Players moving up from a beginner's instrument need a B-flat soprano clarinet that looks and responds like the professional one beside it, at a price a family can meet. It has the standard Boehm fingering of 17 keys and six rings, and is sold without a mouthpiece. The player puts it together by hand, carries it on the right thumb for an hour or more, and packs it away damp.

It takes any standard mouthpiece, whose tenon needs a socket 22.2 mm across and at least 17 mm deep, with a 15 mm bore behind it. The inside is wet with warm breath, room air runs from 30 to 80 % humidity, and hands sweat on the keys. After an hour's playing the sections must still come apart by hand. Hands differ, so the thumb's support must adjust without tools, and some players hang the instrument from a neck strap.

We are a woodwind maker with turning, milling, presswork, casting, brazing and finishing of our own. We buy forgings, mouldings, springs, fasteners, pads and leather from the usual suppliers.

| Item | Target or limit |
|---|---|
| Yearly volume | 4,000 |
| Works cost | €450 at most |
| Longest section in the case, keys included | 290 mm |
| Mass without mouthpiece | 0.65 kg at most |
| Tuning | A = 442 Hz, every note within 20 cents |
| Finger force to work a key | 0.5 to 3.5 N |
| Push on any key without lasting bend | 5 N |
| Opening under a raised pad, at the hole's centre | at least a fifth of its hole's diameter |
| Endwise play of a key, in any season | 0.3 mm at most |
| Thumb support adjustment | at least 5 mm |

# The design

The lowest note sets the size. Written low E sounds at 147.5 Hz, and a tube closed by the reed sounds a quarter wave: 346 / (4 × 147.5) = 0.59 m. The widening end counts for much less than its real length, so I make the tube 600 mm long below the mouthpiece. The bore is 14.6 mm, opening to 15 mm at the top to meet the mouthpiece and to 21 mm at the bell's throat.

The case decides the sections. One body between barrel and bell would be 427.5 mm between shoulders and 466.5 mm with its tenons, far over 290 mm. Split between the hands, the lower joint is 259.5 mm with its tenon, and the left levers reach 1 mm past its upper end. That gives four pieces: barrel, upper joint, lower joint and bell.

For the body I weigh a metal tube, a moulding and turned wood. The finger holes need walls 6 to 7 mm high, which a thin tube only gets from a soldered chimney at each hole. A moulding needs side cores for holes and post seats at 12 angles on the lower joint alone, which is a lot of tooling to spread over 4,000 a year, and it looks like the instrument these players are leaving. Rosewood turns cleanly, gives the depth for nothing, and holds a screw. I make the joints 29.5 mm across over most of their length, stained and lacquered outside.

**Joints that swell**

Wood brings the problem of wet tenons. Across the grain it grows about 0.2 % for each point of moisture, so three points add 27 × 0.002 × 3 = 0.16 mm to the largest tenon. I give every tenon 0.2 mm of play in its socket and let cork do the sealing: a 1.5 mm strip in a 1.1 mm groove has 1.2 mm left to live in, a squeeze of 20 %. Plain wooden lips, 3 mm long at each end of the cork, limit how far the joint can rock. Nickel silver rings are pressed on the thin socket ends, and the sockets are bored to size afterwards, so the press cannot close them.

**Twenty-four holes for nine fingers**

Five holes on the front and one behind are closed by fingertips inside rings, and one is a plain hole. The rest need pads. Pressing a ring also shuts a pad higher up. The lower rings must do this across the middle joint, so the three-ring key has a corked plate that lies under a tongue of the second ring key. The joints twist together and the plate slides in beneath.

The large pads need the most room. The F-sharp pad is the tightest: 14.3 mm of effective lever and 12 degrees lift it 3.0 mm. The felt springs back 0.3 mm, leaving 2.7 mm over a 10.5 mm hole, a quarter of its diameter.

Either low E or F-sharp must also close F, so the F key has a crow's foot under both spoons. The left little finger works the same keys through three levers.

The 21 keys are awkward shapes. Building each from drawn tube and forged arms means a brazed joint at every arm, and the three-ring key alone has three rings, a pad arm and a bridge. For the cost limit I choose one-piece lost-wax castings in brass CC754S, with only the 17 pressed cups brazed on. Casting asks that the wax leave its die, so each key is drawn for one direction of pull and has webs where an arm stands over its shaft. Shafts are cast 0.3 mm over length at each end and ground to fit. The price is softness: this brass yields well below a forged key, so I deepen the long arms. The trill bars are 3.8 mm deep and 2.2 mm wide.

**Hinges on wood that moves**

Most keys turn on stainless rods, 2.07 mm in a 2.1 mm reamed hole, threaded M2 into the far post. The longest such hole is 27.5 mm, or 13 diameters. The same hinge on the E key would need 123.5 mm, or 59 diameters, so the long keys run on a pivot at each end. The pivots' cones can also be screwed in until the play is gone.

The C trill key shows what 0.03 mm of play does. Its shaft is 4.2 mm long and its pad 96.5 mm away: 0.03 × 96.5 / 4.2 = 0.7 mm of sway. A slotted guide 57.5 mm from the hinge, with 0.15 mm each side of the bar, steadies both trill keys.

The 36 posts are turned in nickel silver and screwed straight into the wood. Posts faced singly would add up their errors, so each pair is screwed home, faced and, where a drill can reach, bored in line, taken out for its remaining work and plating, and returned to its own holes. That lets me ask for 0.1 mm of end play, which leaves room for the wood's movement along the grain. Six posts are also kept from turning by a lock screw, whose head stands in a notch of the flange.

Of the 17 keys with pads, the 11 that turn about a line along the body get needle springs wedged in a post. The six that rock across it have posts only 9 or 12 mm apart, too close for a needle 15 mm long, so they carry a leaf spring underneath. Both are spring steel. The thumb ring and the left levers are returned by the keys that they drive.

The thumb rest is a cast slide on a cast base, with 6 mm of travel, a thumb-turned M3 screw and a strap eye. Pads, small screws and the regulating screw are bought to stock sizes.

**Putting it together**

Rings go on while barrel, bell and lower joint are at the lathe. Then come the tenon corks, the register and thumb tubes, the posts and the needle springs. Each key gets its cup, pad, corks and leaf spring at the bench, and the underlying keys are mounted first. The F key's foot is swung in under the spoons. The thumb rest follows, the four sections are joined, and the bridge, crow's foot and throat screw are regulated.

**Against the brief**

- Volume: not shown. The processes suit it, but 4,000 × 21 = 84,000 key castings and 4,000 × 36 = 144,000 posts a year must be set against the shop's hours.
- Works cost: not costed. One-piece castings, cups in three sizes, and stock pads and screws serve it, but parts and fitting must be priced against the €450.
- Longest section: met, 260.5 mm over the levers.
- Mass: estimated at 0.52 kg, to be weighed.
- Mouthpiece: met, 22.2 mm by 17.5 mm deep, with a 15 mm bore.
- Sections apart after playing: to be tested. The play covers three points of moisture. If the lips still bind, they must be turned smaller.
- Sweat and damp: to be tested. The keys are silver-plated and the rods stainless, but the blackened springs can rust and the bore is unsealed, so an oil or coating must be chosen for both.
- Tuning: missed so far, and still to be tested. I estimate errors from −27 to +26 cents, with low E, F and F-sharp flat. The holes need voicing on a first instrument. Before that the bell must be shortened for low E, which no hole can raise, and the holes of the other notes beyond 20 cents resized or moved. How far has to be worked out, as a shorter bell also sharpens the B a twelfth above.
- Finger force: met by estimate, to be measured. The short needle springs are set to 4 N, which gives the F key 4 N × 3 mm / 20 mm = 0.6 N at the finger; with 3.2 N it would start at 0.48 N. Two more keys would start close to 0.5 N, so the C-sharp key's spring is set to 5.9 N, for 5.9 × 3 / 26.5 = 0.67 N, and the side E-flat key's leaf spring bears 4 mm from the axle, for 5.3 × 4 / 34 = 0.62 N. Pressed home, the F key adds about 0.7 N at the crow's foot, so the E and F-sharp keys take about 1.7 N and the left levers at most 2.2 N. The A key also lifts the G-sharp key against its 4 N spring and is the heaviest, at an estimated 3.1 N.
- Push of 5 N: to be tested. The F key is weakest, and I expect it to yield at 6 to 7 N on the crow's foot. Playing takes at most about 3.1 N, but a careless grip while twisting the joints can bend it, or the left levers, so these must be made deeper and the player shown where to grip.
- Pad opening: met, a quarter at the F-sharp key.
- End play: met along the grain, missed at the trill keys. It starts at 0.1 mm for most keys and 0.15 mm for two keys on one rod, and the facing of the posts adds about 0.04 mm. Along the grain the seasons add up to about 0.1 mm on the longest key, for 0.24 mm in all, and less on shorter ones. Across it, air from 30 to 80 % brings about ten points of moisture, which move the trill posts 12 × 0.002 × 10 = 0.24 mm. Even fitted halfway, their keys reach 0.15 + 0.12 + 0.04 = 0.31 mm. The register and A keys, on posts as far apart, stay within the limit but would bind in dry air, which takes 0.12 mm from their 0.1 mm. So each pair of posts under the rocking keys must share a metal plate.
- Thumb support: met, 6 mm, with a strap eye.

The model doesn't have these changes yet: it still has the longer bell, the holes as first sized and placed, the slimmer F key and left levers, and every post screwed straight into the wood.

Some other weak spots stay open. About 0.75 mm of wood is left between the bore and the lowest post's hole, which is 5.6 mm deep for a 3.8 mm shank and must be made shallower. The C-sharp key's spring post stands 3.5 mm from end grain, and must move up if the wood splits in trials. A few gaps between keys are only about 0.3 mm, so they are set by hand at fitting.

design.py (build123d, millimetres) builds the pieces and their assembly, and ends with product, the parts list, where each made piece names the folder of its shop programs. Its other words: bodies: what moves as one, the first standing still; joins: how the copies of a body hold; joints: a tree, each at 0 in the pose drawn; after: joints that move first; holds_by: the pair that keeps a setting, or hand, or load; stops: copies that meet at the end of a range; followers: pushed along until they touch; springs: their two ends; order: each copy with the way it comes from, and how far; show: about six seconds of the product at work; stands: false if it is held, hung or bolted down; comes_out: pulls right out; yearly: how many are made in a year; spec: the ratings, loads, sizes and flows of such a product. Part 1 of 2:

FILE: design.py
"""B-flat Boehm clarinet, 17 keys and 6 rings, without its mouthpiece."""

from collections import defaultdict, namedtuple
from math import atan2, cos, degrees, floor, pi, radians, sin, sqrt, tan

from build123d import *

# On the instrument y runs up the bore from the bell's rim, z is the front, and angles turn from the front toward +x.

LOWER_Y, UPPER_Y, BARREL_Y, LENGTH = 107.5, 347, 535, 600
LOWER_LENGTH, UPPER_LENGTH, BARREL_LENGTH = UPPER_Y - LOWER_Y, BARREL_Y - UPPER_Y, LENGTH - BARREL_Y
BODY_R, BELL_R, LIP_R = 14.75, 39.4, 2.4
BORE_D, TOP_BORE_D, KNEE_D, END_BORE_D = 14.6, 15, 17.6, 21
FLARE_LENGTH, KNEE_LENGTH = 118, 34  # the bore opens slowly past the lowest holes, then faster into the bell
TAPER_LENGTH, THROAT_LENGTH = 48, 12  # of the bore's top, and of the bell's straight throat
MOUTHPIECE_D, MOUTHPIECE_DEPTH = 22.2, 17.5  # socket for the standard B-flat mouthpiece tenon
Tenon = namedtuple("Tenon", "d length")
BELL_TENON, MIDDLE_TENON, TOP_TENON = Tenon(27, 20), Tenon(21.5, 16), Tenon(23, 19)
SOCKET_PLAY, SOCKET_GAP, CORK_GROOVE, TENON_CORK, TENON_LIP = 0.2, 0.3, 1.1, 1.5, 3  # the lips steady the joint, with room to swell, and the cork seals it
Ferrule = namedtuple("Ferrule", "bore length")
BELL_RING, MIDDLE_RING, BARREL_RING, TOP_RING = Ferrule(31.5, 9), Ferrule(29, 7), Ferrule(29, 7.5), Ferrule(25.5, 6.5)
FERRULE_WALL, BEAD, BEAD_R, BAND_R, FERRULE_PRESS = 0.85, 1.1, 0.9, 2.5, 0.08

# Tone holes: a flat crown, with a groove round it for the cup or the finger ring
Hole = namedtuple("Hole", "angle y d crown groove depth")
PAD_RIM, SEAT_GROOVE, WIDE_GROOVE, SEAT_DEPTH, CHIMNEY_RIM, CHIMNEY_DEPTH = 0.75, 2.5, 3, 0.6, 1.5, 1.6
PLAIN_HOLE_ANGLE, PLAIN_HOLE_Y, PLAIN_HOLE_D = 7, 366.5, 7.5
Liner = namedtuple("Liner", "y bore shank flange top foot")
REGISTER_TUBE, THUMB_TUBE = Liner(522, 3, 5, 7, 15.8, 2), Liner(436, 7, 9, 10, 17, 5.5)
LINER_SEAT, GLUE_GAP = 13.8, 0.15
RING_GAP, RING_WIDTH, RING_HEIGHT, RING_SINK, COLLAR_D, COLLAR_W = 0.4, 1.8, 1.6, 0.3, 4.2, 2.5

# Cups and pads
SMALL, MEDIUM, LARGE = 10, 12.5, 17.5
CUP_WALL, CUP_BEND, CUP_CONE = 0.4, 0.8, 11
PAD_PROUD, PAD_SIDE, PAD_UNDER, PAD_PLAY = 0.7, 1.7, 1, 0.03  # a stock pad is 1 under its cup
PAD_SQUEEZE = 0.3  # the seat is pressed into the felt

# Posts and axles
STUB, LOW, USUAL, TALL, LONG = 3, 4.5, 6.5, 9, 11
POST_SEAT, ROCKER_SEAT, SWELL, SPOT_D, WIDE_SPOT_D = 14.5, 13, 0.7, 5, 6  # the end post stands where the body swells
BALL_R, NECK_R, WAIST_R, FLANGE_R, FLANGE_H = 2.2, 1.3, 1.6, 2.4, 0.8
FACE_H, FACE_AT, END_PLAY, NEST_GAP = 3.6, 1.7, 0.1, 0.05  # a ball is faced toward its key; the play allows for the wood's movement
SHANK_D, SHANK_PITCH, SHANK_PLAIN, SHANK_LENGTH, SHANK_TAPPED, SHANK_HOLE = 2.5, 0.7, 1.1, 3.8, 4.5, 5.6  # a coarse thread for wood
ROD_D, ROD_PITCH, ROD_HOLE, ROD_PLAY, ROD_PAST = 2, 0.4, 2.1, 0.03, 2  # a rod locks where its thread ends against the post
PIVOT_D, PIVOT_REACH, PIVOT_HOLE, PIVOT_DEPTH, PIVOT_SEAT_D = 1.1, 4, 1.2, 3, 2.1  # a pivot's cone runs in a countersunk seat
SLOT_W, SLOT_DEPTH = 0.4, 0.5
SHORT_SPAN, WIDE_SPAN, USUAL_SPAN, LONG_SPAN = 9, 12, 21, 31
STOUT_R = 1.8  # of the lever posts
LOCK_FLANGE_R, LOCK_OFFSET, LOCK_NOTCH, LOCK_PILOT, LOCK_DEPTH = 2.9, 4.35, 4.3, 1.6, 5  # the head of a screw stands in a notch of the flange
GUIDE_Y, GUIDE_SIDE, GUIDE_D, GUIDE_H = 467, 5.2, 8.5, 7
GUIDE_SLOT, GUIDE_PITCH, GUIDE_FLOOR = 2.5, 3.5, 1.2  # a slot for each trill key

SHAFT_D, SHAFT_END, ARM, TRILL_BAR = 3.4, FACE_AT + END_PLAY / 2, (2.2, 2.4), (2.2, 3.8)
END_STOCK, END_RELIEF = 0.3, 2  # a shaft is cast this much longer at each end, and faced to fit between its posts; under an arm, this far round its axis
END_WEBS = {"Left F-sharp lever": (-1.8, 1.8, 3.8), "F key": (-1.6, 1.45, 3.3), "A-flat key": (-1.6, -0.2, 2.8)}  # left, right and height, under an arm that stands over the tube's far end
LUG_FOOT, LUG_TOP, LUG_H = 4.4, 9, 4.7
CORK_D, CORK_T, CORK_CORNER, BOSS_H = 3, 0.5, 0.5, 1.8
CORKS = {"Link cork": (3, 5.5), "Bridge cork": (7, 6)}  # across and along the body
RIB_R, RIB_OFFSET, ANVIL_H = 1, 0.7, 1.9
Needle = namedtuple("Needle", "d reach set")  # set: the degrees that it is bent further than it sits
LIGHT_NEEDLE, STIFF_NEEDLE, LONG_NEEDLE = Needle(0.8, 15, 3.1), Needle(1, 17, 2.5), Needle(1, 22, 3)
NEEDLE_DROP, TALL_DROP, NEEDLE_ROOT, NEEDLE_PAST, NEEDLE_BEND, NEEDLE_BEND_R = 3, 3.5, 2, 1.5, 2, 10
TAIL_AT, TAIL_FLAT = 0.8, 0.5  # a needle's tail is hammered flat, and flares from this far behind the post's axis
TAIL_W, TAIL_T, TAIL_FLARE = 1.96, 0.4, 1.2  # in wire diameters
HOOK_T, HOOK_W, HOOK_LIP, NOTCH_W, NOTCH_DEPTH, HOOK_FLOOR = 1.5, 1.6, 0.5, 1.4, 0.4, 13.8
Leaf = namedtuple("Leaf", "t bend set")
SHORT_LEAF, LONG_LEAF = Leaf(0.3, 20, 5.5), Leaf(0.4, 11, 7.5)
LEAF_W, LEAF_HOLE, LEAF_DROP, LEAF_FLOOR, LEAF_SCREW_D, EYE_D = 3.2, 1.7, 1.8, 14.4, 1.6, 3.6
LEAF_FLAT, LEAF_BEND_R, LEAF_CURL, LEAF_LIP = 2.5, 2, 20, 0.6  # its tip is turned up, and slides on a flat of the wood
Rocker = namedtuple("Rocker", "leaf screw eye", defaults=[3])  # its spring, the way from its axle to the screw, and the height of the tapped eye
ROCKERS = {
    "Register key": Rocker(LONG_LEAF, 10),
    "A key": Rocker(SHORT_LEAF, 8.3),
    "Side E-flat key": Rocker(SHORT_LEAF, 7.5),
    "Side F-sharp key": Rocker(LONG_LEAF, 11.5),
    "B-flat trill key": Rocker(LONG_LEAF, 5.5, 4.8),
    "C trill key": Rocker(LONG_LEAF, 5.5, 4.8),
}
REGULATOR_Y, REGULATOR_Z, REGULATOR_D, REGULATOR_LENGTH, REGULATOR_EYE = 464, 21.3, 2, 3, 2.6  # the screw by which the A key lifts the G-sharp key
KEY_PITCHES = {LEAF_SCREW_D: 0.35, REGULATOR_D: 0.4}

# Thumb rest
REST_Y, REST_BED, REST_EAR, REST_SCREW_ANGLE, REST_TRAVEL = 315, 18.5, 1.8, 30, 3
BASE_W, BASE_L, RAIL_W, RAIL_H, EAR_HOLE, EAR_SINK = 21, 9, 1.4, 1.4, 2.2, 4
SLIDE_W, SLIDE_T, SLIDE_HALF, SLOT_PLAY = 7, 2, 10, 0.2
PLATE_W, PLATE_LOW, PLATE_TOP, PLATE_R, STRAP_EYE_R, STRAP_WIRE_R = 15, 15.5, 35, 4, 3.5, 1.1
CUSHION_W, CUSHION_L, CUSHION_R, CUSHION_T = 14, 18.5, 3.5, 1
CLAMP_D, CLAMP_PITCH, CLAMP_LENGTH, CLAMP_COLLAR, CLAMP_HEAD_D = 3, 0.5, 5.2, 6, 10


def radial(angle, y, r=0, side=0):
    """A frame whose z points out of the body."""
    return Rot(0, angle, 0) * Pos(side, y, r)


def polar(angle, r, y):
    return radial(angle, y, r).position


def turn(frame, way):
    """A direction of that frame."""
    return (frame * Pos(way)).position - frame.position


def pad_hole(angle, y, d):
    return Hole(angle, y, d, d + 2 * PAD_RIM, WIDE_GROOVE if d > 9 else SEAT_GROOVE, SEAT_DEPTH)


def chimney(y, d):
    return Hole(0, y, d, d + 2 * CHIMNEY_RIM, WIDE_GROOVE, CHIMNEY_DEPTH)


def crown_r(hole):
    """How far a hole's flat crown lies from the bore's axis."""
    return REGISTER_TUBE.top if hole is REGISTER_HOLE else floor(10 * sqrt(BODY_R**2 - hole.crown**2 / 4)) / 10


REGISTER_HOLE = pad_hole(180, REGISTER_TUBE.y, REGISTER_TUBE.bore)
CHIMNEYS = [chimney(423, 5), chimney(390.5, 6.5), chimney(310, 8), chimney(284, 8), chimney(260.5, 9)]

# Each cross hole of a post as (height, diameter, slant); ROD_D is tapped, and the fine hole grips a spring
LEVER_ANGLE, STUB_ANGLE, LEVER_POST_ANGLE = 26, 43, 75
POSTS = {
    "Plain post": [(USUAL, ROD_HOLE, 0)],
    "Tapped post": [(USUAL, ROD_D, 0)],
    "Locked post": [(USUAL, ROD_D, 0)],
    "Spring post": [(USUAL, ROD_D, 0), (USUAL - NEEDLE_DROP, LIGHT_NEEDLE.d, 0)],
    "Stiff spring post": [(USUAL, ROD_D, 0), (USUAL - NEEDLE_DROP, STIFF_NEEDLE.d, 0)],
    "Locked spring post": [(USUAL, ROD_D, 0), (USUAL - NEEDLE_DROP, LONG_NEEDLE.d, 0)],
    "Plain spring post": [(USUAL, ROD_HOLE, 0), (USUAL - NEEDLE_DROP, LIGHT_NEEDLE.d, 0)],
    "Low plain post": [(LOW, ROD_HOLE, 0)],
    "Low spring post": [(LOW, ROD_D, 0), (LOW - NEEDLE_DROP, LONG_NEEDLE.d, 0)],
    "Locked low post": [(LOW, ROD_D, 0), (LOW - NEEDLE_DROP, LONG_NEEDLE.d, 0)],
    "Tall plain post": [(TALL, ROD_HOLE, 0), (TALL - NEEDLE_DROP, LIGHT_NEEDLE.d, 0)],
    "Tall spring post": [(TALL, ROD_D, 0), (TALL - TALL_DROP, STIFF_NEEDLE.d, 0)],
    "End post": [(TALL - SWELL, ROD_D, 0), (TALL - SWELL - NEEDLE_DROP, LONG_NEEDLE.d, 0)],
    "Double post": [(TALL, ROD_D, 0), (LOW, ROD_D, 0)],
    "Stub post": [(STUB, ROD_D, STUB_ANGLE - LEVER_ANGLE)],
    "Lever post": [(LONG, ROD_HOLE, LEVER_ANGLE - LEVER_POST_ANGLE)],
}
LOCKS = {"Locked post": 0, "Locked spring post": 0, "End post": 0, "Locked low post": 40}  # where the lock screw stands, from the axle
Post = namedtuple("Post", "kind angle y side spin", defaults=[0, 0])  # spin turns its faced side toward its key


def along(angle, y0, y1, first="Plain post", second="Spring post"):
    return Post(first, angle, y0, spin=180 * (y1 < y0)), Post(second, angle, y1, spin=180 * (y1 > y0))


def across(angle, y, span):
    return Post("Plain post", angle, y, -span / 2, -90), Post("Tapped post", angle, y, span / 2, 90)


def lever_posts(y):
    return Post("Lever post", LEVER_POST_ANGLE, y, spin=90), Post("Stub post", STUB_ANGLE, y, spin=-90)


# Each key: its two posts, its axle, its travel in degrees (+ about y, or about the body's tangent), the angle along which
# its wax pattern leaves the die, its hole and cup, its corked foot (angle, y, length) and its needle spring (post, kind)
Key = namedtuple("Key", "posts axle travel pull hole cup foot needle", defaults=[None] * 4)
RING_ANGLE, SIDE_ANGLE, LONG_KEY_ANGLE, MIDDLE_POST_Y, DOUBLE_POST_Y, TRILL_Y = -49, -120, 3, 417, 248, 409.5
TRILL_POSTS = across(-90, TRILL_Y, WIDE_SPAN)
FIRST_RING_POSTS = along(RING_ANGLE, MIDDLE_POST_Y + LONG_SPAN, MIDDLE_POST_Y, "Plain spring post", "Locked spring post")
SHARED_POSTS = along(17, 194, 238.5, "Tall plain post", "Tall spring post")
KEYS = {
    "Register key": Key(across(180, 479, WIDE_SPAN), "Wide rod", 3.5, 180, REGISTER_HOLE, SMALL, (180, 460, 3)),
    "Thumb ring": Key(along(-145, 447, 447 - USUAL_SPAN, second="Tapped post"), "Hinge rod", -4.4, -145, foot=(-112, 443.5, BOSS_H)),
    "E-flat sliver key": Key(along(45, 399, 399 - USUAL_SPAN), "Hinge rod", -7, 35, pad_hole(100, 387, 5), SMALL, (19, 380.3, 3), (1, LIGHT_NEEDLE)),
    "C-sharp key": Key(along(-30, 371.5, 371.5 - USUAL_SPAN, second="Stiff spring post"), "Hinge rod", 7, -25, pad_hole(-90, 356, 5), SMALL, (15, 351.5, 3), (1, STIFF_NEEDLE)),
    "Second ring key": Key((Post("Tapped post", RING_ANGLE, 353), FIRST_RING_POSTS[1]), "Pivot screw", 10, -45, pad_hole(0, 403.5, 4.5), SMALL, (-79, 349, 4.4), (1, LONG_NEEDLE)),
    "First ring key": Key(FIRST_RING_POSTS, "Ring rod", 7, -40, pad_hole(0, 442.5, 5), SMALL, None, (0, LIGHT_NEEDLE)),
    "A key": Key(across(0, 452.5, WIDE_SPAN), "Wide rod", 7, 0, pad_hole(0, 470.5, 5.5), SMALL, (0, 435, 5.5)),
    "G-sharp key": Key(along(30, 468.5, 468.5 - USUAL_SPAN), "Hinge rod", 8.8, 12, pad_hole(-30, 460.5, 5), SMALL, (60, 426, 4.3), (1, LIGHT_NEEDLE)),
    "Side E-flat key": Key(across(SIDE_ANGLE, 366, SHORT_SPAN), "Short rod", 7.5, SIDE_ANGLE, pad_hole(-145, 383, 5.5), SMALL, (-119, 356, 5.3)),
    "Side F-sharp key": Key(across(SIDE_ANGLE, 393, SHORT_SPAN), "Short rod", 3, SIDE_ANGLE, pad_hole(SIDE_ANGLE, 432, 5), SMALL, (-107, 379, 4.3)),
    "B-flat trill key": Key(TRILL_POSTS, "Wide rod", 2.2, -90, pad_hole(-90, 477, 5.5), SMALL, (-92, 385, 3.8)),
    "C trill key": Key(TRILL_POSTS, "Wide rod", 1.7, -90, pad_hole(-62, 506, 5), SMALL, (-81, 391, 4)),
    "B sliver key": Key(along(-73, 270, 270 + LONG_SPAN, "Low plain post", "Low spring post"), "Sliver rod", 9, -58, pad_hole(-128, 302, 8), MEDIUM, (-25, 273.3, BOSS_H), (1, LONG_NEEDLE)),
    "Left F-sharp lever": Key(lever_posts(286.5), "Lever rod", -3.95, LEVER_ANGLE, foot=(53, 268, 6.6)),
    "Left E lever": Key(lever_posts(279), "Lever rod", -3.2, LEVER_ANGLE, foot=(61, 233, 4.1)),
    "Left F lever": Key(along(34, 205, 327.5, "Tapped post", "Locked post"), "Pivot screw", 21, -35, foot=(24, 247.5, 1)),
    "Three-ring key": Key(along(RING_ANGLE, 255.5, 328.5, "Locked post", "Locked spring post"), "Pivot screw", 10, -45, pad_hole(0, 325, 7), MEDIUM, (-74, 334, 4.3), (1, LONG_NEEDLE)),
    "F-sharp key": Key(along(LONG_KEY_ANGLE, 160, DOUBLE_POST_Y, "Locked low post", "Double post"), "Pivot screw", -12, 10, pad_hole(52, 165.5, 10.5), LARGE, None, (0, LONG_NEEDLE)),
    "E key": Key(along(LONG_KEY_ANGLE, 121, DOUBLE_POST_Y, "End post", "Double post"), "Pivot screw", -11.5, 8, pad_hole(-56, 126.5, 12.5), LARGE, None, (0, LONG_NEEDLE)),
    "A-flat key": Key(SHARED_POSTS, "Long rod", -8, 40, pad_hole(100, 227, 11), LARGE, (LONG_KEY_ANGLE, 242.6, 1.5), (1, STIFF_NEEDLE)),
    "F key": Key(SHARED_POSTS, "Long rod", -9.4, 9, pad_hole(-56, 198.5, 12), LARGE, None, (0, LIGHT_NEEDLE)),
}
STOPS_ON = {"A-flat key": "E key"}  # its cork comes down on a flat of the shaft that runs under its touchpiece
OPEN_KEYS = ["Second ring key", "First ring key", "Three-ring key", "E key", "F key"]
NESTED = {"B-flat trill key": (0, 6), "C trill key": (6, 1), "F key": (0, 25), "A-flat key": (25, 1)}  # two keys on one rod

# Where one key drives another through a cork: driver, follower, the cork's face, the angle along which that looks, the height of its boss,
# its kind, and which of the two keys carries it
Link = namedtuple("Link", "driver follower at angle boss cork carrier", defaults=[BOSS_H, "Key cork", 0])
THUMB_LINK = Link("Thumb ring", "First ring key", polar(-85, 17.4, 443.5), -85)
BRIDGE = Link("Three-ring key", "Second ring key", polar(-70, 18.9, 342), -70, 1.6, "Bridge cork")
THROAT_LINK = Link("A key", "G-sharp key", (0, REGULATOR_Y, REGULATOR_Z), 0, 2.8)
F_SHARP_LINK = Link("Left F-sharp lever", "F-sharp key", (16.3, 243, 17.5), 20)
E_LINK = Link("Left E lever", "E key", (16.4, 216, 13.9), 25)
F_LINK = Link("Left F lever", "F key", (10.4, 210, 20.3), 225, 1.5, "Link cork", 1)
CROW_E = Link("E key", "F key", (-21.5, 232.5, 13.6), 175, 2.4)
CROW_F_SHARP = Link("F-sharp key", "F key", (-21.5, 244, 13.6), 175, 2.4)
LINKS = [THUMB_LINK, BRIDGE, THROAT_LINK, F_SHARP_LINK, E_LINK, F_LINK, CROW_E, CROW_F_SHARP]

# Lathe profiles as (r, z), or (r, z, radius) at the end of an arc; a radius is + where the arc turns clockwise


def tenon_profile(tenon, end, way):
    """From the tenon's end to its shoulder."""
    r, low = tenon.d / 2, tenon.d / 2 - CORK_GROOVE
    steps = [(r - 0.4, 0), (r, 0.4), (r, TENON_LIP), (low, TENON_LIP), (low, tenon.length - TENON_LIP), (r, tenon.length - TENON_LIP), (r, tenon.length)]
    return [(r, end + way * z) for r, z in steps]


def socket_profile(d, depth, mouth, way):
    """From the socket's mouth to its floor."""
    return [(d / 2 + 0.4, mouth), (d / 2, mouth + way * 0.4), (d / 2, mouth + way * depth)]


def socket_for(tenon, mouth, way):
    return socket_profile(tenon.d + SOCKET_PLAY, tenon.length + SOCKET_GAP, mouth, way)


def ring_seat(ring, end, way):
    r = (ring.bore + FERRULE_PRESS) / 2
    return [(r - 0.3, end), (r, end + way * 0.8), (r, end + way * ring.length)]


BELL_THROAT = LOWER_Y - BELL_TENON.length - SOCKET_GAP
BELL_OUTSIDE = [(BELL_R - LIP_R, 0), (BELL_R, LIP_R, -LIP_R), (BELL_R - LIP_R, 2 * LIP_R, -LIP_R), (28.4, 14, 13), (22.6, 40, 180), (16.8, LOWER_Y - BELL_RING.length, 650), *ring_seat(BELL_RING, LOWER_Y, -1)[::-1]]
BELL_FLARE = [(33.5, 0), (25, 9, 14), (18.8, 40, 180), (END_BORE_D / 2, BELL_THROAT - THROAT_LENGTH), (END_BORE_D / 2, BELL_THROAT)]
BELL_SOCKET = socket_for(BELL_TENON, LOWER_Y, -1)
LOWER_OUTSIDE = [*tenon_profile(BELL_TENON, -BELL_TENON.length, 1), (15.9, 0), (BODY_R, 65, 1900), (BODY_R, LOWER_LENGTH - MIDDLE_RING.length), *ring_seat(MIDDLE_RING, LOWER_LENGTH, -1)[::-1]]
LOWER_FLARE = [(END_BORE_D / 2, -BELL_TENON.length), (KNEE_D / 2, KNEE_LENGTH - BELL_TENON.length), (BORE_D / 2, FLARE_LENGTH - BELL_TENON.length)]
LOWER_SOCKET = [*socket_for(MIDDLE_TENON, LOWER_LENGTH, -1), (BORE_D / 2, LOWER_LENGTH - MIDDLE_TENON.length - SOCKET_GAP)]
UPPER_TOP = UPPER_LENGTH + TOP_TENON.length
UPPER_OUTSIDE = [*tenon_profile(MIDDLE_TENON, -MIDDLE_TENON.length, 1), (BODY_R, 0), (BODY_R, UPPER_LENGTH), *tenon_profile(TOP_TENON, UPPER_TOP, -1)[::-1]]
UPPER_TAPER = [(TOP_BORE_D / 2, UPPER_TOP), (BORE_D / 2, UPPER_TOP - TAPER_LENGTH)]
BARREL_OUTSIDE = [*ring_seat(BARREL_RING, 0, 1), (15.5, BARREL_RING.length), (16, 24, -75), (13.7, BARREL_LENGTH - TOP_RING.length, -600), *ring_seat(TOP_RING, BARREL_LENGTH, -1)[::-1]]
BARREL_SOCKET = [*socket_for(TOP_TENON, 0, 1), (TOP_BORE_D / 2, TOP_TENON.length + SOCKET_GAP)]
MOUTHPIECE_SOCKET = [*socket_profile(MOUTHPIECE_D, MOUTHPIECE_DEPTH, BARREL_LENGTH, -1), (TOP_BORE_D / 2, BARREL_LENGTH - MOUTHPIECE_DEPTH)]
SHANK_PROFILE = [(SHANK_D / 2 - 0.4, -SHANK_LENGTH), (SHANK_D / 2, 0.4 - SHANK_LENGTH), (SHANK_D / 2, 0)]
GUIDE_PROFILE = [*SHANK_PROFILE, (GUIDE_D / 2, 0), (GUIDE_D / 2, GUIDE_H - 1), (GUIDE_D / 2 - 1, GUIDE_H, -1)]
NOSE_PROFILE = [(0, 0), (CORK_D / 2, 0.4, -3), (CORK_D / 2, BOSS_H)]
TONGUE_PROFILE = [(0, 0), (2.1, 0.4, -6), (2.1, 1.3)]

CLAMP_PROFILE = [(CLAMP_D / 2 - 0.4, -CLAMP_LENGTH), (CLAMP_D / 2, 0.4 - CLAMP_LENGTH), (CLAMP_D / 2, 0), (CLAMP_COLLAR / 2, 0), (CLAMP_COLLAR / 2, 1), (CLAMP_HEAD_D / 2, 1), (CLAMP_HEAD_D / 2, 3), (0, 4, -13)]


def reverse(profile):
    """The same profile from its other end."""
    return [profile[-1][:2]] + [(*a[:2], *(-r for r in b[2:])) for a, b in zip(profile[-2::-1], profile[:0:-1])]

def ferrule_profile(ring):
    """A bead at each edge and one in the middle, with two bands between them."""
    r, beads = ring.bore / 2 + FERRULE_WALL, (0, (ring.length - BEAD) / 2, ring.length - BEAD)
    return [(r, 0), *[row for z in beads for row in ((r, z, -BAND_R), (r, z + BEAD, -BEAD_R))][1:]]


def liner_profile(tube):
    r, top = (tube.shank - GLUE_GAP) / 2, tube.top - LINER_SEAT
    return [(r, tube.foot - LINER_SEAT), (r, 0), (tube.flange / 2, 0), (tube.flange / 2, top - 0.5), (tube.flange / 2 - 0.5, top)]


def post_profile(kind):
    r, slant = LOCK_FLANGE_R if kind in LOCKS else FLANGE_R, BALL_R * sqrt(0.5)
    profile = [*SHANK_PROFILE, (r, 0), (r, FLANGE_H - 0.3), (r - 0.3, FLANGE_H, -0.3), (WAIST_R, FLANGE_H)]
    if kind == "Lever post":
        return [*profile[:-1], (STOUT_R, FLANGE_H), (STOUT_R, LONG - round(sqrt(BALL_R**2 - STOUT_R**2), 3)), (BALL_R, LONG, -BALL_R), (0, LONG + BALL_R, -BALL_R)]
    for z in sorted(z for z, d, _ in POSTS[kind] if d >= ROD_D):
        profile += [(NECK_R, z - 2 * slant + NECK_R), (slant, z - slant), (slant, z + slant, -BALL_R), (NECK_R, z + 2 * slant - NECK_R)]
    return [*profile[:-2], (BALL_R, z, -BALL_R), (0, z + BALL_R, -BALL_R)]


def axle_span(name):
    return next(round((ball(key, 1) - ball(key, 0)).length, 1) for key in KEYS if KEYS[key].axle == name)


def axle_profile(name):
    """From the slotted end; z = 0 is the middle of the post that carries this end."""
    r, shank, tip = ROD_D / 2, (ROD_HOLE - ROD_PLAY) / 2, PIVOT_D / 2
    span = 0 if name == "Pivot screw" else axle_span(name)
    start = [(shank, -ROD_PAST), (shank, span - SHAFT_END), (r, span - SHAFT_END)] if span else [(r, -ROD_PAST)]
    if name not in ("Pivot screw", "Ring rod"):
        return [*start, (r, span + ROD_PAST - 0.3), (r - 0.3, span + ROD_PAST)]
    apex = span + SHAFT_END + (PIVOT_SEAT_D - ROD_PLAY) / 2
    return [*start, (r, apex - r), (tip, apex - tip), (tip, span + PIVOT_REACH - 0.3), (tip - 0.3, span + PIVOT_REACH)]


def cup_top(d, r):
    """Height of a cup's cone over the pad's face, at radius r."""
    cone, bend = radians(CUP_CONE), CUP_BEND + CUP_WALL
    return PAD_SIDE + bend / cos(cone) + (d / 2 - bend - r) * tan(cone)


def cup_profile(d, inset, rim):
    cone, bend = radians(CUP_CONE), CUP_BEND + CUP_WALL - inset
    corner = (d / 2 - inset - bend * (1 - sin(cone)), PAD_SIDE + bend * cos(cone), -bend)
    return [(d / 2 - inset, rim), (d / 2 - inset, PAD_SIDE), corner, (0, cup_top(d, 0) - inset / cos(cone))]


def turned(profile, axis=Axis.Z):
    with BuildPart() as part:
        with BuildSketch(Plane.XZ if axis == Axis.Z else Plane.XY):
            with BuildLine():
                for a, b in zip(profile, [*profile[1:], profile[0][:2]]):
                    if a[:2] != b[:2]:
                        RadiusArc(a[:2], b[:2], b[2]) if b[2:] else Line(a[:2], b)
            make_face()
        revolve(axis=axis)
    return part.part


def solid(profile):
    """Closes a profile along the axis."""
    return turned([(0, profile[0][1]), *profile, (0, profile[-1][1])])


def peg(frame, d, length, start=0):
    return frame * Solid.make_cylinder(d / 2, length, Plane.XY.offset(start))


# Where the keywork lies


def seat_r(post):
    return ROCKER_SEAT if post.side else POST_SEAT + SWELL * (post.kind == "End post")


def seat(post):
    """Under a post's flange, with y toward its key."""
    return radial(post.angle, post.y, seat_r(post), post.side) * Rot(0, 0, post.spin)


def cross_frame(z, slant):
    """In a post, with z along a cross hole toward the key."""
    return Pos(0, 0, z) * Rot(slant - 90, 0, 0)


def post_faces(kind):
    """The post between the two upper ring keys is faced on both sides."""
    return [(z, slant + back) for back in (0, 180)[: 1 + (kind == "Locked spring post")] for z, d, slant in POSTS[kind] if d >= ROD_D]


def lock_frame(kind):
    """In a post, under the head of the screw that keeps it from turning."""
    return Rot(0, 0, LOCKS[kind]) * Pos(0, LOCK_OFFSET, 0)


def ball(name, end):
    first, post = KEYS[name].posts[0], KEYS[name].posts[end]
    height = seat_r(first) + POSTS[first.kind][0][0] - POST_SEAT if post.kind == "Double post" else POSTS[post.kind][0][0]
    return (seat(post) * Pos(0, 0, height)).position


def axle_frame(name, end=0):
    """In the middle of a post's ball, with z toward the key's other post."""
    return Location(Plane(ball(name, end), z_dir=ball(name, 1 - end) - ball(name, end)))


def hinge(name):
    """The axis about which the key turns forward when it is pressed."""
    key, way = KEYS[name], ball(name, 1) - ball(name, 0)
    forward = way.dot(turn(radial(key.posts[1].angle, 0), (1, 1, 0))) * key.travel > 0
    return Axis(ball(name, 0), way if forward else -way)


def released(name):
    """Takes what is placed on the pressed key to where it lies at rest."""
    axis = hinge(name)
    return Pos(axis.position) * Location((0, 0, 0), axis.direction, -abs(KEYS[name].travel)) * Pos(-axis.position)


def key_frame(name):
    return Pos(ball(name, 0)) * Rot(0, KEYS[name].pull, 0)


def shaft_ends(name):
    span = (ball(name, 1) - ball(name, 0)).length
    start, end = NESTED.get(name, (0, 1))
    return start + NEST_GAP / 2 if start else SHAFT_END, span - SHAFT_END if end == 1 else end - NEST_GAP / 2


def cup_frame(name):
    hole = KEYS[name].hole
    shut = radial(hole.angle, hole.y, crown_r(hole))
    return released(name) * shut if name in OPEN_KEYS else shut


def stop_frame(name):
    """Where a key's foot comes down."""
    angle, y, _ = KEYS[name].foot
    return radial(angle, y, POST_SEAT + TALL + ANVIL_H if name in STOPS_ON else BODY_R)


def foot_frame(name):
    """The face of the foot's cork: it meets its stop when a closed key is pressed, or when any other is let go."""
    return released(name) * stop_frame(name) if KEYS[name].hole and name not in OPEN_KEYS else stop_frame(name)


def foot_cork(name):
    return "Link cork" if name in STOPS_ON else "Key cork"


def link_frame(link):
    return Pos(link.at) * Rot(0, link.angle, 0)


def needle_frame(name):
    """In the post, with z along the spring and x the way it presses."""
    key = KEYS[name]
    end, out = key.needle[0], radial(key.posts[0].angle, 0)
    hole = seat(key.posts[end]) * Pos(0, 0, POSTS[key.posts[end].kind][-1][0])
    return Location(Plane(hole.position, turn(out, (key.travel, 0, 0)), turn(axle_frame(name, end), (0, 0, 1))))


def needle_tip(reach):
    return Vector((reach - NEEDLE_ROOT) * tan(radians(NEEDLE_BEND)), 0, reach)


def hook_seat(name):
    """The floor of the notch on which a needle spring bears, in the key's own frame, and the side (+1 or -1 in x) to which it presses."""
    needle, side = KEYS[name].needle[1], 1 if KEYS[name].travel > 0 else -1
    wire = key_frame(name).inverse() * needle_frame(name) * Pos(needle_tip(needle.reach))
    return wire.position + (side * needle.d / 2, 0, 0), side


def leaf_frame(name):
    """Under a rocker, at the screw of its leaf spring; x points to the touchpiece."""
    middle = (axle_frame(name) * Pos(0, 0, sum(shaft_ends(name)) / 2)).position
    return Pos(middle) * radial(KEYS[name].posts[0].angle, ROCKERS[name].screw, -LEAF_DROP) * Rot(0, 0, -90)


def leaf_leg(leaf):
    """The length of a leaf's slanting leg, and the point at which its curl lies on the wood."""
    bend, radii, drop = radians(leaf.bend), 2 * LEAF_BEND_R + leaf.t, ROCKER_SEAT + USUAL - LEAF_DROP - LEAF_FLOOR
    leg = (drop - leaf.t - radii * (1 - cos(bend))) / sin(bend)
    return leg, Vector(LEAF_FLAT + radii * sin(bend) + leg * cos(bend), 0, -drop)


def liner_frame(tube):
    return radial(180, tube.y, LINER_SEAT)


ALL_POSTS = list(dict.fromkeys(post for key in KEYS.values() for post in key.posts))
TONE_HOLES = [key.hole for key in KEYS.values() if key.hole and key.hole is not REGISTER_HOLE] + CHIMNEYS
GUIDE_FRAME = radial(-90, GUIDE_Y, ROCKER_SEAT, GUIDE_SIDE)
REGULATOR_FRAME = Pos(0, REGULATOR_Y, REGULATOR_Z + REGULATOR_LENGTH)
REST_FRAME = radial(180, REST_Y)
REST_SCREWS = [radial(way * REST_SCREW_ANGLE, 0, BODY_R + REST_EAR) for way in (-1, 1)]

# Plunged holes in the joints: (what for, angle, y, side, diameter, floor)
PLUNGES = [("tone hole", hole.angle, hole.y, 0, hole.d, 3) for hole in TONE_HOLES]
PLUNGES += [("tone hole", PLAIN_HOLE_ANGLE, PLAIN_HOLE_Y, 0, PLAIN_HOLE_D, 3)]
PLUNGES += [row for tube in (REGISTER_TUBE, THUMB_TUBE) for row in (("tube seat", 180, tube.y, 0, tube.flange + 0.5, LINER_SEAT), ("tube hole", 180, tube.y, 0, tube.shank, 3))]
for at, spot, z in [(p[1:4], WIDE_SPOT_D if p.kind in LOCKS else SPOT_D, seat_r(p)) for p in ALL_POSTS] + [((-90, GUIDE_Y, GUIDE_SIDE), GUIDE_D + 0.5, ROCKER_SEAT)]:
    PLUNGES += [("post seat", *at, spot, z), ("post pilot", *at, SHANK_D - SHANK_PITCH, z - SHANK_HOLE), ("post thread", *at, SHANK_D, z - SHANK_TAPPED)]
for post in [post for post in ALL_POSTS if post.kind in LOCKS]:
    side, y, z = (radial(-post.angle, 0) * seat(post) * lock_frame(post.kind)).position
    PLUNGES += [("screw seat", post.angle, y, side, SPOT_D, z), ("screw pilot", post.angle, y, side, LOCK_PILOT, z - LOCK_DEPTH)]
for name, rocker in ROCKERS.items():
    side, y, _ = (radial(-KEYS[name].posts[0].angle, 0) * leaf_frame(name) * Pos(leaf_leg(rocker.leaf)[1])).position
    PLUNGES += [("spring seat", KEYS[name].posts[0].angle, y, side, WIDE_SPOT_D, LEAF_FLOOR)]
for name in ("B sliver key", "F-sharp key"):  # their spring hooks hang low
    PLUNGES += [("hook seat", KEYS[name].posts[0].angle, ball(name, 0).Y + hook_seat(name)[0].Y, 0, WIDE_SPOT_D, HOOK_FLOOR)]
PLUNGES += [("screw pilot", 180 + way * REST_SCREW_ANGLE, REST_Y, 0, 1.4, 10) for way in (-1, 1)]

# The wooden body


def make_bell():
    return turned([*BELL_OUTSIDE, *BELL_SOCKET, *reverse(BELL_FLARE)], Axis.Y)


def seat_cutter(hole):
    r, wide = hole.crown / 2, hole.crown / 2 + hole.groove
    return solid([(r, 0), (r, -hole.depth), (wide, -hole.depth), (wide, 5)])


def joint(profile, y0, y1):
    """A turned joint with the seats and holes that lie between its shoulders."""
    with BuildPart() as part:
        add(turned(profile, Axis.Y))
        add([radial(hole.angle, hole.y - y0, crown_r(hole)) * seat_cutter(hole) for hole in TONE_HOLES if y0 < hole.y < y1], mode=Mode.SUBTRACT)
        add([peg(radial(angle, y - y0, z, side), d, BODY_R) for _, angle, y, side, d, z in PLUNGES if y0 < y < y1], mode=Mode.SUBTRACT)
    return part.part


def make_lower_joint():
    return joint([*LOWER_OUTSIDE, *LOWER_SOCKET, *reverse(LOWER_FLARE)], LOWER_Y, UPPER_Y)


def make_upper_joint():
    return joint([*UPPER_OUTSIDE, *UPPER_TAPER, (BORE_D / 2, -MIDDLE_TENON.length)], UPPER_Y, BARREL_Y)


def make_barrel():
    return turned([*BARREL_OUTSIDE, *MOUTHPIECE_SOCKET, *BARREL_SOCKET[::-1]], Axis.Y)


def make_socket_ring(ring):
    return turned([*ferrule_profile(ring), (ring.bore / 2, ring.length), (ring.bore / 2, 0)])


def cork_size(tenon):
    """Inside radius and width."""
    return tenon.d / 2 - CORK_GROOVE, tenon.length - 2 * TENON_LIP - 0.2


def make_tenon_cork(tenon):
    r, width = cork_size(tenon)
    with BuildPart() as part:
        Cylinder(r + TENON_CORK, width)
        Cylinder(r, width, mode=Mode.SUBTRACT)
    return part.part


def make_tube(tube):
    profile = liner_profile(tube)
    return turned([*profile, (tube.bore / 2, profile[-1][1]), (tube.bore / 2, profile[0][1])])


# Posts, axles, springs, cups and pads


def make_post(kind):
    with BuildPart() as part:
        add(solid(post_profile(kind)))
        for z, d, slant in POSTS[kind]:
            with Locations(cross_frame(z, slant)):
                Cylinder(d / 2, 4 * BALL_R if slant else 2.2 * BALL_R, mode=Mode.SUBTRACT)
        for face in post_faces(kind):
            with Locations(cross_frame(*face) * Pos(0, 0, FACE_AT + LONG / 2)):
                Box(2 * BALL_R, FACE_H, LONG, mode=Mode.SUBTRACT)
        if kind in LOCKS:
            add(peg(lock_frame(kind), LOCK_NOTCH, 1, -0.1), mode=Mode.SUBTRACT)
    return part.part


def make_trill_guide():
    with BuildPart() as part:
        add(solid(GUIDE_PROFILE))
        with Locations((0, 0, GUIDE_FLOOR + GUIDE_H / 2)), GridLocations(GUIDE_PITCH, 0, 2, 1):
            Box(GUIDE_SLOT, 2 * GUIDE_D, GUIDE_H, mode=Mode.SUBTRACT)
    return part.part


def make_axle(name):
    with BuildPart() as part:
        add(solid(axle_profile(name)))
        with Locations((0, 0, -ROD_PAST)):
            Box(2 * ROD_D, SLOT_W, 2 * SLOT_DEPTH, mode=Mode.SUBTRACT)
    return part.part


def make_needle_spring(needle):
    """The flare of its flat tail wedges in the post's hole, so that the wire neither turns nor slides; the flat lies in the plane of the bend."""
    with BuildPart() as part:
        with BuildLine():
            FilletPolyline((0, 0, -TAIL_AT), (0, 0, NEEDLE_ROOT), needle_tip(needle.reach + NEEDLE_PAST), radius=NEEDLE_BEND_R)
        with BuildSketch(Plane.XY.offset(-TAIL_AT)) as wire:
            Circle(needle.d / 2)
        sweep()
        with BuildSketch(Plane.XY.offset(-TAIL_AT - TAIL_FLARE * needle.d)) as flat:
            Ellipse(TAIL_W * needle.d / 2, TAIL_T * needle.d / 2)
        extrude(amount=-TAIL_FLAT)
        loft([wire.sketch, flat.sketch])
    return part.part


def make_leaf_spring(leaf):
    leg, tip = leaf_leg(leaf)
    bend, curl = Axis((LEAF_FLAT, 0, -leaf.t - LEAF_BEND_R), (0, 1, 0)), Axis(tip + (0, 0, leaf.t + LEAF_BEND_R), (0, -1, 0))
    with BuildPart() as part:
        with BuildSketch():
            Circle(LEAF_W / 2)
            Rectangle(LEAF_FLAT, LEAF_W, align=(Align.MIN, Align.CENTER))
            Circle(LEAF_HOLE / 2, mode=Mode.SUBTRACT)
        extrude(amount=-leaf.t)
        root = part.faces().sort_by(Axis.X)[-1]
        revolve(root, bend, leaf.bend)
        extrude(root.rotate(bend, leaf.bend), leg)
        heel = part.faces().sort_by(Axis.X)[-1]
        revolve(heel, curl, leaf.bend + LEAF_CURL)
        extrude(heel.rotate(curl, leaf.bend + LEAF_CURL), LEAF_LIP)
    return part.part


def make_cup(d):
    return turned([*cup_profile(d, 0, PAD_PROUD), *reverse(cup_profile(d, CUP_WALL, PAD_PROUD))])


def make_pad(d):
    """Felt and card in skin, with the shellac in which it is floated level on its seat."""
    r = (d - PAD_UNDER) / 2
    return solid([(r, -PAD_SQUEEZE), (r, PAD_SIDE), *cup_profile(d, CUP_WALL + PAD_PLAY, 0)[1:]])


def cork_outline(kind):
    with BuildSketch() as sketch:
        RectangleRounded(*CORKS[kind], CORK_CORNER) if kind in CORKS else Circle(CORK_D / 2)
    return sketch.face()


def make_key_cork(kind):
    with BuildPart() as part:
        extrude(cork_outline(kind), CORK_T)
    return part.part


# Keys


def limb(up, *rows, twist=0, full=1):
    """An arm or touchpiece of oval section, round at both ends, through rows of a point or (point, width, height); up is the angle of its height, which may twist toward the end, and full 2 or 3 flattens its sides."""
    rows = [(Vector(row[0]), *row[1:]) if isinstance(row, list) else (Vector(row), *ARM) for row in rows]
    path = Edge.make_spline([row[0] for row in rows])
    marks = [0]
    for a, b in zip(rows, rows[1:]):
        marks.append(marks[-1] + (b[0] - a[0]).length)

    def size(s, i):
        s = min(max(s, 0), marks[-1])
        k = max(sum(s > mark for mark in marks), 1)
        return rows[k - 1][i] + (rows[k][i] - rows[k - 1][i]) * (s - marks[k - 1]) / (marks[k] - marks[k - 1])

    sections, count = [], 12 + int(marks[-1] / 4)
    for k in range(count):
        u = (1 - cos(pi * (k + 0.6) / (count + 0.2))) / 2
        s, way = u * marks[-1], path % u
        tip = min(1, s / (0.6 * rows[0][1]), (marks[-1] - s) / (0.6 * rows[-1][1]))
        width, height = (sqrt(tip * (2 - tip)) * sum(size(s + step, i) for step in (-1.5, 0, 1.5)) / 3 for i in (1, 2))
        plane = Plane(path @ u, way.cross(polar(up + twist * u * u, 1, 0)), way)
        half = [(1, 0), *[(1, 1)] * full, *[(-1, 1)] * full, (-1, 0)]
        sections.append(Wire([Edge.make_bezier(*(plane.from_local_coords((side * x * width / 2, side * y * height / 2 / (1 - 0.25**full))) for x, y in half)) for side in (1, -1)]))
    return Solid.make_loft(sections)


def root(name, y):
    """The point of a key's shaft from which an arm starts."""
    return Vector(ball(name, 0).X, y, ball(name, 0).Z)


def onto_cup(name, start):
    """The last rows of an arm that comes from start and tapers to the point of its cup."""
    cup, d = cup_frame(name), KEYS[name].cup
    way = (cup.inverse() * Pos(start)).position
    over, way = Vector(way.X, way.Y).length, Vector(way.X, way.Y).normalized()
    sections = (d / 2, 2.2, 2.4 if d == LARGE else 1.8), (d / 4, 2, 1.8), (0.2, 1.7, 1.8)
    return [[(cup * Pos(way * r) * Pos(0, 0, cup_top(d, r) + height / 3)).position, width, height] for r, width, height in sections if r < over - 1]


def cup_arm(name, up, *rows, full=1):
    return limb(up, *rows, *onto_cup(name, rows[-1][0] if isinstance(rows[-1], list) else rows[-1]), full=full)


def boss(frame, z):
    """The row at which an arm ends inside a corked boss."""
    return [(frame * Pos(0, 0, z)).position, 2.2, 1.5]


def driver(link):
    return boss(link_frame(link), -CORK_T - BOSS_H / 2)


def follower(link):
    return boss(link_frame(link), BOSS_H / 2 + 0.1)


def on_link(link, y, z, width, height):
    """A row of a flat arm that runs along the body, under or over a link's cork."""
    return [(link_frame(link) * Pos(0, y, z)).position, width, height]

def finger_ring(name, frame, inside):
    """A ring, placed as it lies when pressed, and its arm, which flares into it."""
    frame, outside = released(name) * frame, inside / 2 + RING_WIDTH
    with BuildPart() as ring:
        with BuildSketch(Plane.XZ):
            with Locations((outside - RING_WIDTH / 2, 0)):
                RectangleRounded(RING_WIDTH, RING_HEIGHT, 0.7)
        revolve(axis=Axis.Z)
    start = (frame.inverse() * Pos(root(name, frame.position.Y - 1))).position
    way = 1 if start.X > 0 else -1
    rows = [[start, 2.2, 2.7], [(way * (outside + 2), -0.6, 0.5), 2.2, 2], [(way * outside, -0.4, 0.1), 4, 1.3], [(way * (outside - 6), 0, 0), 6.5, 1.2]]
    return frame * (ring.part + (limb(0, *rows) - peg(Pos(), inside + RING_WIDTH, 6, -3)))


def collar(name, y):
    """Where an arm sits on its shaft."""
    return peg(Pos(root(name, y)) * Rot(90, 0, 0), COLLAR_D, COLLAR_W, -COLLAR_W / 2)


def front_ring(name, hole):
    return finger_ring(name, radial(0, hole.y, crown_r(hole) - RING_SINK), hole.crown + 2 * RING_GAP), collar(name, hole.y - 1)


def spring_hook(name, finished):
    """A finger that hangs from the shaft, with a notch in which the needle spring presses it sideways."""
    at, side = hook_seat(name)
    x, drop = at.X + side * (HOOK_T / 2 - NOTCH_DEPTH), NOTCH_W / 2 + HOOK_LIP - at.Z
    with BuildPart() as part:
        with BuildSketch(Plane.XZ):
            with Locations((x, -drop / 2)):
                Rectangle(HOOK_T, drop)
            with Locations((x / 2, 0)):
                SlotOverall(abs(x) + HOOK_T + 0.2, HOOK_T + 0.1)
            if finished:
                with Locations((at.X - side * NOTCH_DEPTH, at.Z)):
                    Rectangle(2 * NOTCH_DEPTH, NOTCH_W, mode=Mode.SUBTRACT)
        extrude(amount=HOOK_W / 2, both=True)
    return key_frame(name) * Pos(0, at.Y, 0) * part.part


def leg(name, sole, cork, height):
    """A leg of a cork's outline, drawn along the pull of the die."""
    pull = polar(KEYS[name].pull, 1, 0)
    return Solid.extrude(sole * cork_outline(cork), pull * height / pull.dot(sole.z_axis.direction))


def web(name, y, left, right, width, height):
    """Fills the corner between a shaft and an arm that rises over it, so that the wax leaves the die."""
    return Pos(root(name, y)) * Rot(0, KEYS[name].pull, 0) * Pos(left, -width / 2, 0) * Solid.make_box(right - left, width, height)


def lever_lug(name, start, end):
    """A gusset that carries a long lever above its tube, so that the other lever's tube can pass under it."""
    with BuildPart() as part:
        with BuildSketch(Plane.YZ.offset(start)):
            Polygon((-LUG_FOOT / 2, -0.8), (LUG_FOOT / 2, -0.8), (LUG_TOP - LUG_FOOT / 2, LUG_H - 1.5), (LUG_TOP - LUG_FOOT / 2, LUG_H), (-LUG_FOOT / 2, LUG_H), align=None)
        extrude(amount=end - start)
    return Pos(ball(name, 1)) * Rot(0, LEVER_ANGLE, 0) * part.part


def lifting_rib(link):
    """A round-nosed rib on the driver's shaft, close in, so that the driver turns twice as far as the key that it lifts."""
    nose, shaft = Vector(-RIB_OFFSET, 0, RIB_R), (link_frame(link).inverse() * Pos(root(link.driver, link.at[1]))).position
    with BuildPart() as part:
        with BuildSketch(Plane.XZ):
            SlotArc(Edge.make_line((nose.X, nose.Z), (shaft.X, shaft.Z)), 2 * RIB_R)
        extrude(amount=CORKS[link.cork][1] / 2, both=True)
    return link_frame(link) * part.part


def shaft_frames(name):
    """The two ends of a key's shaft, with z into the metal."""
    return [axle_frame(name) * Pos(0, 0, z) * Rot(180 * k, 0, 0) for k, z in enumerate(shaft_ends(name))]


def far_end(name):
    """The plane of a tube's far end, with y along the pull of the die and z into the metal."""
    end = shaft_frames(name)[1].z_axis
    return Plane(end.position, polar(KEYS[name].pull, 1, 0).cross(end.direction), end.direction)


def end_web(name):
    """Carries the stock on a tube's far end up into the arm over it, so that the wax leaves the die; its lower part is ground off with that stock."""
    left, right, height = END_WEBS[name]
    return far_end(name) * Pos(left, 0, -END_STOCK) * Solid.make_box(right - left, height, 2 * END_STOCK)


def key_holes(name):
    """(frame with z into the metal, diameter, depth); ROD_HOLE is reamed, PIVOT_HOLE countersunk, LEAF_SCREW_D and REGULATOR_D are tapped."""
    (start, end), frames = shaft_ends(name), shaft_frames(name)
    holes = [(frame, PIVOT_HOLE, PIVOT_DEPTH) for frame in frames] if KEYS[name].axle == "Pivot screw" else [(frames[0], ROD_HOLE, end - start)]
    if name in ROCKERS:
        holes.append((leaf_frame(name), LEAF_SCREW_D, ROCKERS[name].eye))
    if name == THROAT_LINK.follower:
        holes.append((REGULATOR_FRAME * Rot(180, 0, 0), REGULATOR_D, REGULATOR_EYE))
    return holes


def key_part(name, arms, finished):
    """A shaft with its arms, foot, bosses and spring seat; it is hollowed where its cup is brazed on."""
    key, (start, end), stock = KEYS[name], shaft_ends(name), END_STOCK * (not finished)
    pivot_seat = [(PIVOT_SEAT_D / 2 + 0.3, -0.3), (PIVOT_HOLE / 2, (PIVOT_SEAT_D - PIVOT_HOLE) / 2), (PIVOT_HOLE / 2, PIVOT_DEPTH)]
    with BuildPart() as part:
        add(peg(axle_frame(name), SHAFT_D, end - start + 2 * stock, start - stock))
        for arm in arms:
            add(arm)
        if name in END_WEBS:
            add(end_web(name))
        if name in END_WEBS and finished:
            with Locations(far_end(name).offset(-END_RELIEF / 2)):
                Box(2 * END_RELIEF, 2 * END_RELIEF, END_RELIEF, mode=Mode.SUBTRACT)
        if key.foot:
            add(leg(name, foot_frame(name) * Pos(0, 0, CORK_T), foot_cork(name), key.foot[2]))
        for link in LINKS:
            if name == link[link.carrier]:
                extrude(link_frame(link) * Pos(0, 0, -CORK_T) * cork_outline(link.cork), -link.boss)
            elif name == link.follower and link.cork not in CORKS:
                add(peg(REGULATOR_FRAME, EYE_D, REGULATOR_EYE, -REGULATOR_EYE) if link is THROAT_LINK else link_frame(link) * solid(NOSE_PROFILE))
        if key.needle:
            add(spring_hook(name, finished))
        if name in ROCKERS:
            add(peg(leaf_frame(name), EYE_D, ROCKERS[name].eye))
        if key.cup:
            add(cup_frame(name) * Rot(0, 0, 45) * solid(cup_profile(key.cup, 0, 0)), mode=Mode.SUBTRACT)
        for frame, d, depth in key_holes(name) if finished else []:
            add(frame * solid(pivot_seat) if d == PIVOT_HOLE else peg(frame, d, depth + 1.3, -0.3), mode=Mode.SUBTRACT)
    return Part([key_frame(name).inverse() * piece for piece in part.solids()])


def make_register_key(finished=True):
    name = "Register key"
    touch = [[polar(180, 19.6, 445), 8, 2.6], [polar(180, 20, 458), 7, 2.6], [polar(180, 19.6, 470), 2.8, 2.5]]
    return key_part(name, [cup_arm(name, 180, *touch, polar(180, 19.5, 479), polar(180, 19.6, 490), polar(180, 19.8, 508))], finished)


def make_thumb_ring(finished=True):
    name = "Thumb ring"
    ring = finger_ring(name, radial(180, THUMB_TUBE.y, THUMB_TUBE.top - 0.9), THUMB_TUBE.flange + 3 * RING_GAP)
    tail = limb(-115, root(name, 443.5), [polar(-130, 17.8, 443.5), 2.2, 2], boss(foot_frame(name), CORK_T + 1), [polar(-98, 16.1, 443.5), 2.2, 1.5], driver(THUMB_LINK))
    return key_part(name, [ring, tail], finished)


def make_e_flat_sliver_key(finished=True):
    name = "E-flat sliver key"
    sliver = limb(10, root(name, 382), (10.5, 380.6, 17.3), [(4, 380, 18.6), 3.4, 2.2], [(-4.7, 380, 18.3), 3, 2])
    return key_part(name, [sliver, cup_arm(name, 75, root(name, 384), polar(66, 19.8, 384.5))], finished)


def make_c_sharp_key(finished=True):
    name = "C-sharp key"
    touch = limb(10, root(name, 357), (-7, 352.8, 19.4), (0, 351.3, 20), [(7, 352, 19.5), 2.8, 2.4], [(13, 353, 17.9), 7, 2.8], [(19.5, 353.3, 15), 6, 2.6])
    arm = cup_arm(name, -60, root(name, 361), [polar(-39, 18.3, 360.8), 2.2, 2], [polar(-50, 17.1, 360), 2.2, 2], [polar(-62, 17.7, 358.7), 2.2, 2])
    return key_part(name, [touch, arm], finished)


def make_second_ring_key(finished=True):
    name = "Second ring key"
    tongue = limb(-70, root(name, 359), [(-19.3, 354.5, 11), 2.8, 2], on_link(BRIDGE, 7, 1.4, 5, 1.8), on_link(BRIDGE, 2, 1.3, 5.4, 1.7), on_link(BRIDGE, -3.5, 1.4, 5.4, 1.7), full=2)
    bridge = [tongue, link_frame(BRIDGE) * solid(TONGUE_PROFILE)]
    return key_part(name, [*front_ring(name, CHIMNEYS[1]), cup_arm(name, -15, root(name, 403), (-10.5, 403.2, 18.3)), *bridge], finished)


def make_first_ring_key(finished=True):
    name = "First ring key"
    tail = limb(-70, root(name, 443.5), [polar(-66, 19.3, 443.5), 2.2, 2], follower(THUMB_LINK))
    return key_part(name, [*front_ring(name, CHIMNEYS[0]), cup_arm(name, -15, root(name, 444), (-10.5, 443.6, 17.9)), tail], finished)


def make_a_key(finished=True):
    name = "A key"
    touch = limb(0, (0, 453.2, 19.3), [(0, 450, 21.6), 3.2, 2.8], [(0, 446, 23.8), 7.5, 3], [(0, 440, 24.3), 10.5, 3.2], [(0, 431.5, 22), 9, 2.8])
    return key_part(name, [touch, cup_arm(name, 0, (0, 452, 19.4), (0, 459, 19.4), (0, 462.5, 19.2))], finished)


def make_g_sharp_key(finished=True):
    name = "G-sharp key"
    touch = limb(40, root(name, 461), [(13.3, 454, 18.1), 2.6, 2.4], [(15.3, 446, 17), 3.6, 2.5], [(17, 433, 14.6), 7.5, 3], [(17, 419.5, 13.4), 7, 2.8])
    arm = cup_arm(name, 0, root(name, 461.5), (6, 463, 21.9), [(0, REGULATOR_Y, 22.9), 2.2, 2.2], [(-3.5, 463.3, 21.2), 2.2, 2], [(-6.2, 462, 18), 2.2, 2])
    return key_part(name, [touch, arm], finished)


def make_side_e_flat_key(finished=True):
    name = "Side E-flat key"
    touch = [[(-27, 329, -6.5), 7.5, 3], [(-26.8, 335, -6.6), 7.5, 3], [(-25.3, 341.5, -7.3), 3, 2.8], [(-22.3, 349, -9.2), 2.5, 3.1]]
    bar = [[polar(SIDE_ANGLE, 20.6, 358), 2.5, 3.4], [polar(SIDE_ANGLE, 19.5, 366), 2.4, 2.8], polar(SIDE_ANGLE, 19.5, 374)]
    return key_part(name, [cup_arm(name, -105, *touch, *bar)], finished)


def make_side_f_sharp_key(finished=True):
    name = "Side F-sharp key"
    touch = [[(-27.5, 339.5, -1), 6.5, 2.8], [(-27.5, 344.5, -1), 6.5, 2.8], [(-27, 350, -1.6), 2.8, 2.6], [(-25.8, 357, -2.2), 2.4, 3], [(-23.2, 368, -3.2), 2.6, 3.6], [(-19.8, 380, -6.3), 2.7, 4]]
    bar = [[polar(SIDE_ANGLE, 19.5, 393), 2.4, 2.8], polar(SIDE_ANGLE, 19.5, 402), polar(SIDE_ANGLE, 19.5, 418)]
    return key_part(name, [cup_arm(name, -95, *touch, *bar)], finished)


def trill_bar(*points):
    return [[point, *TRILL_BAR] for point in points]
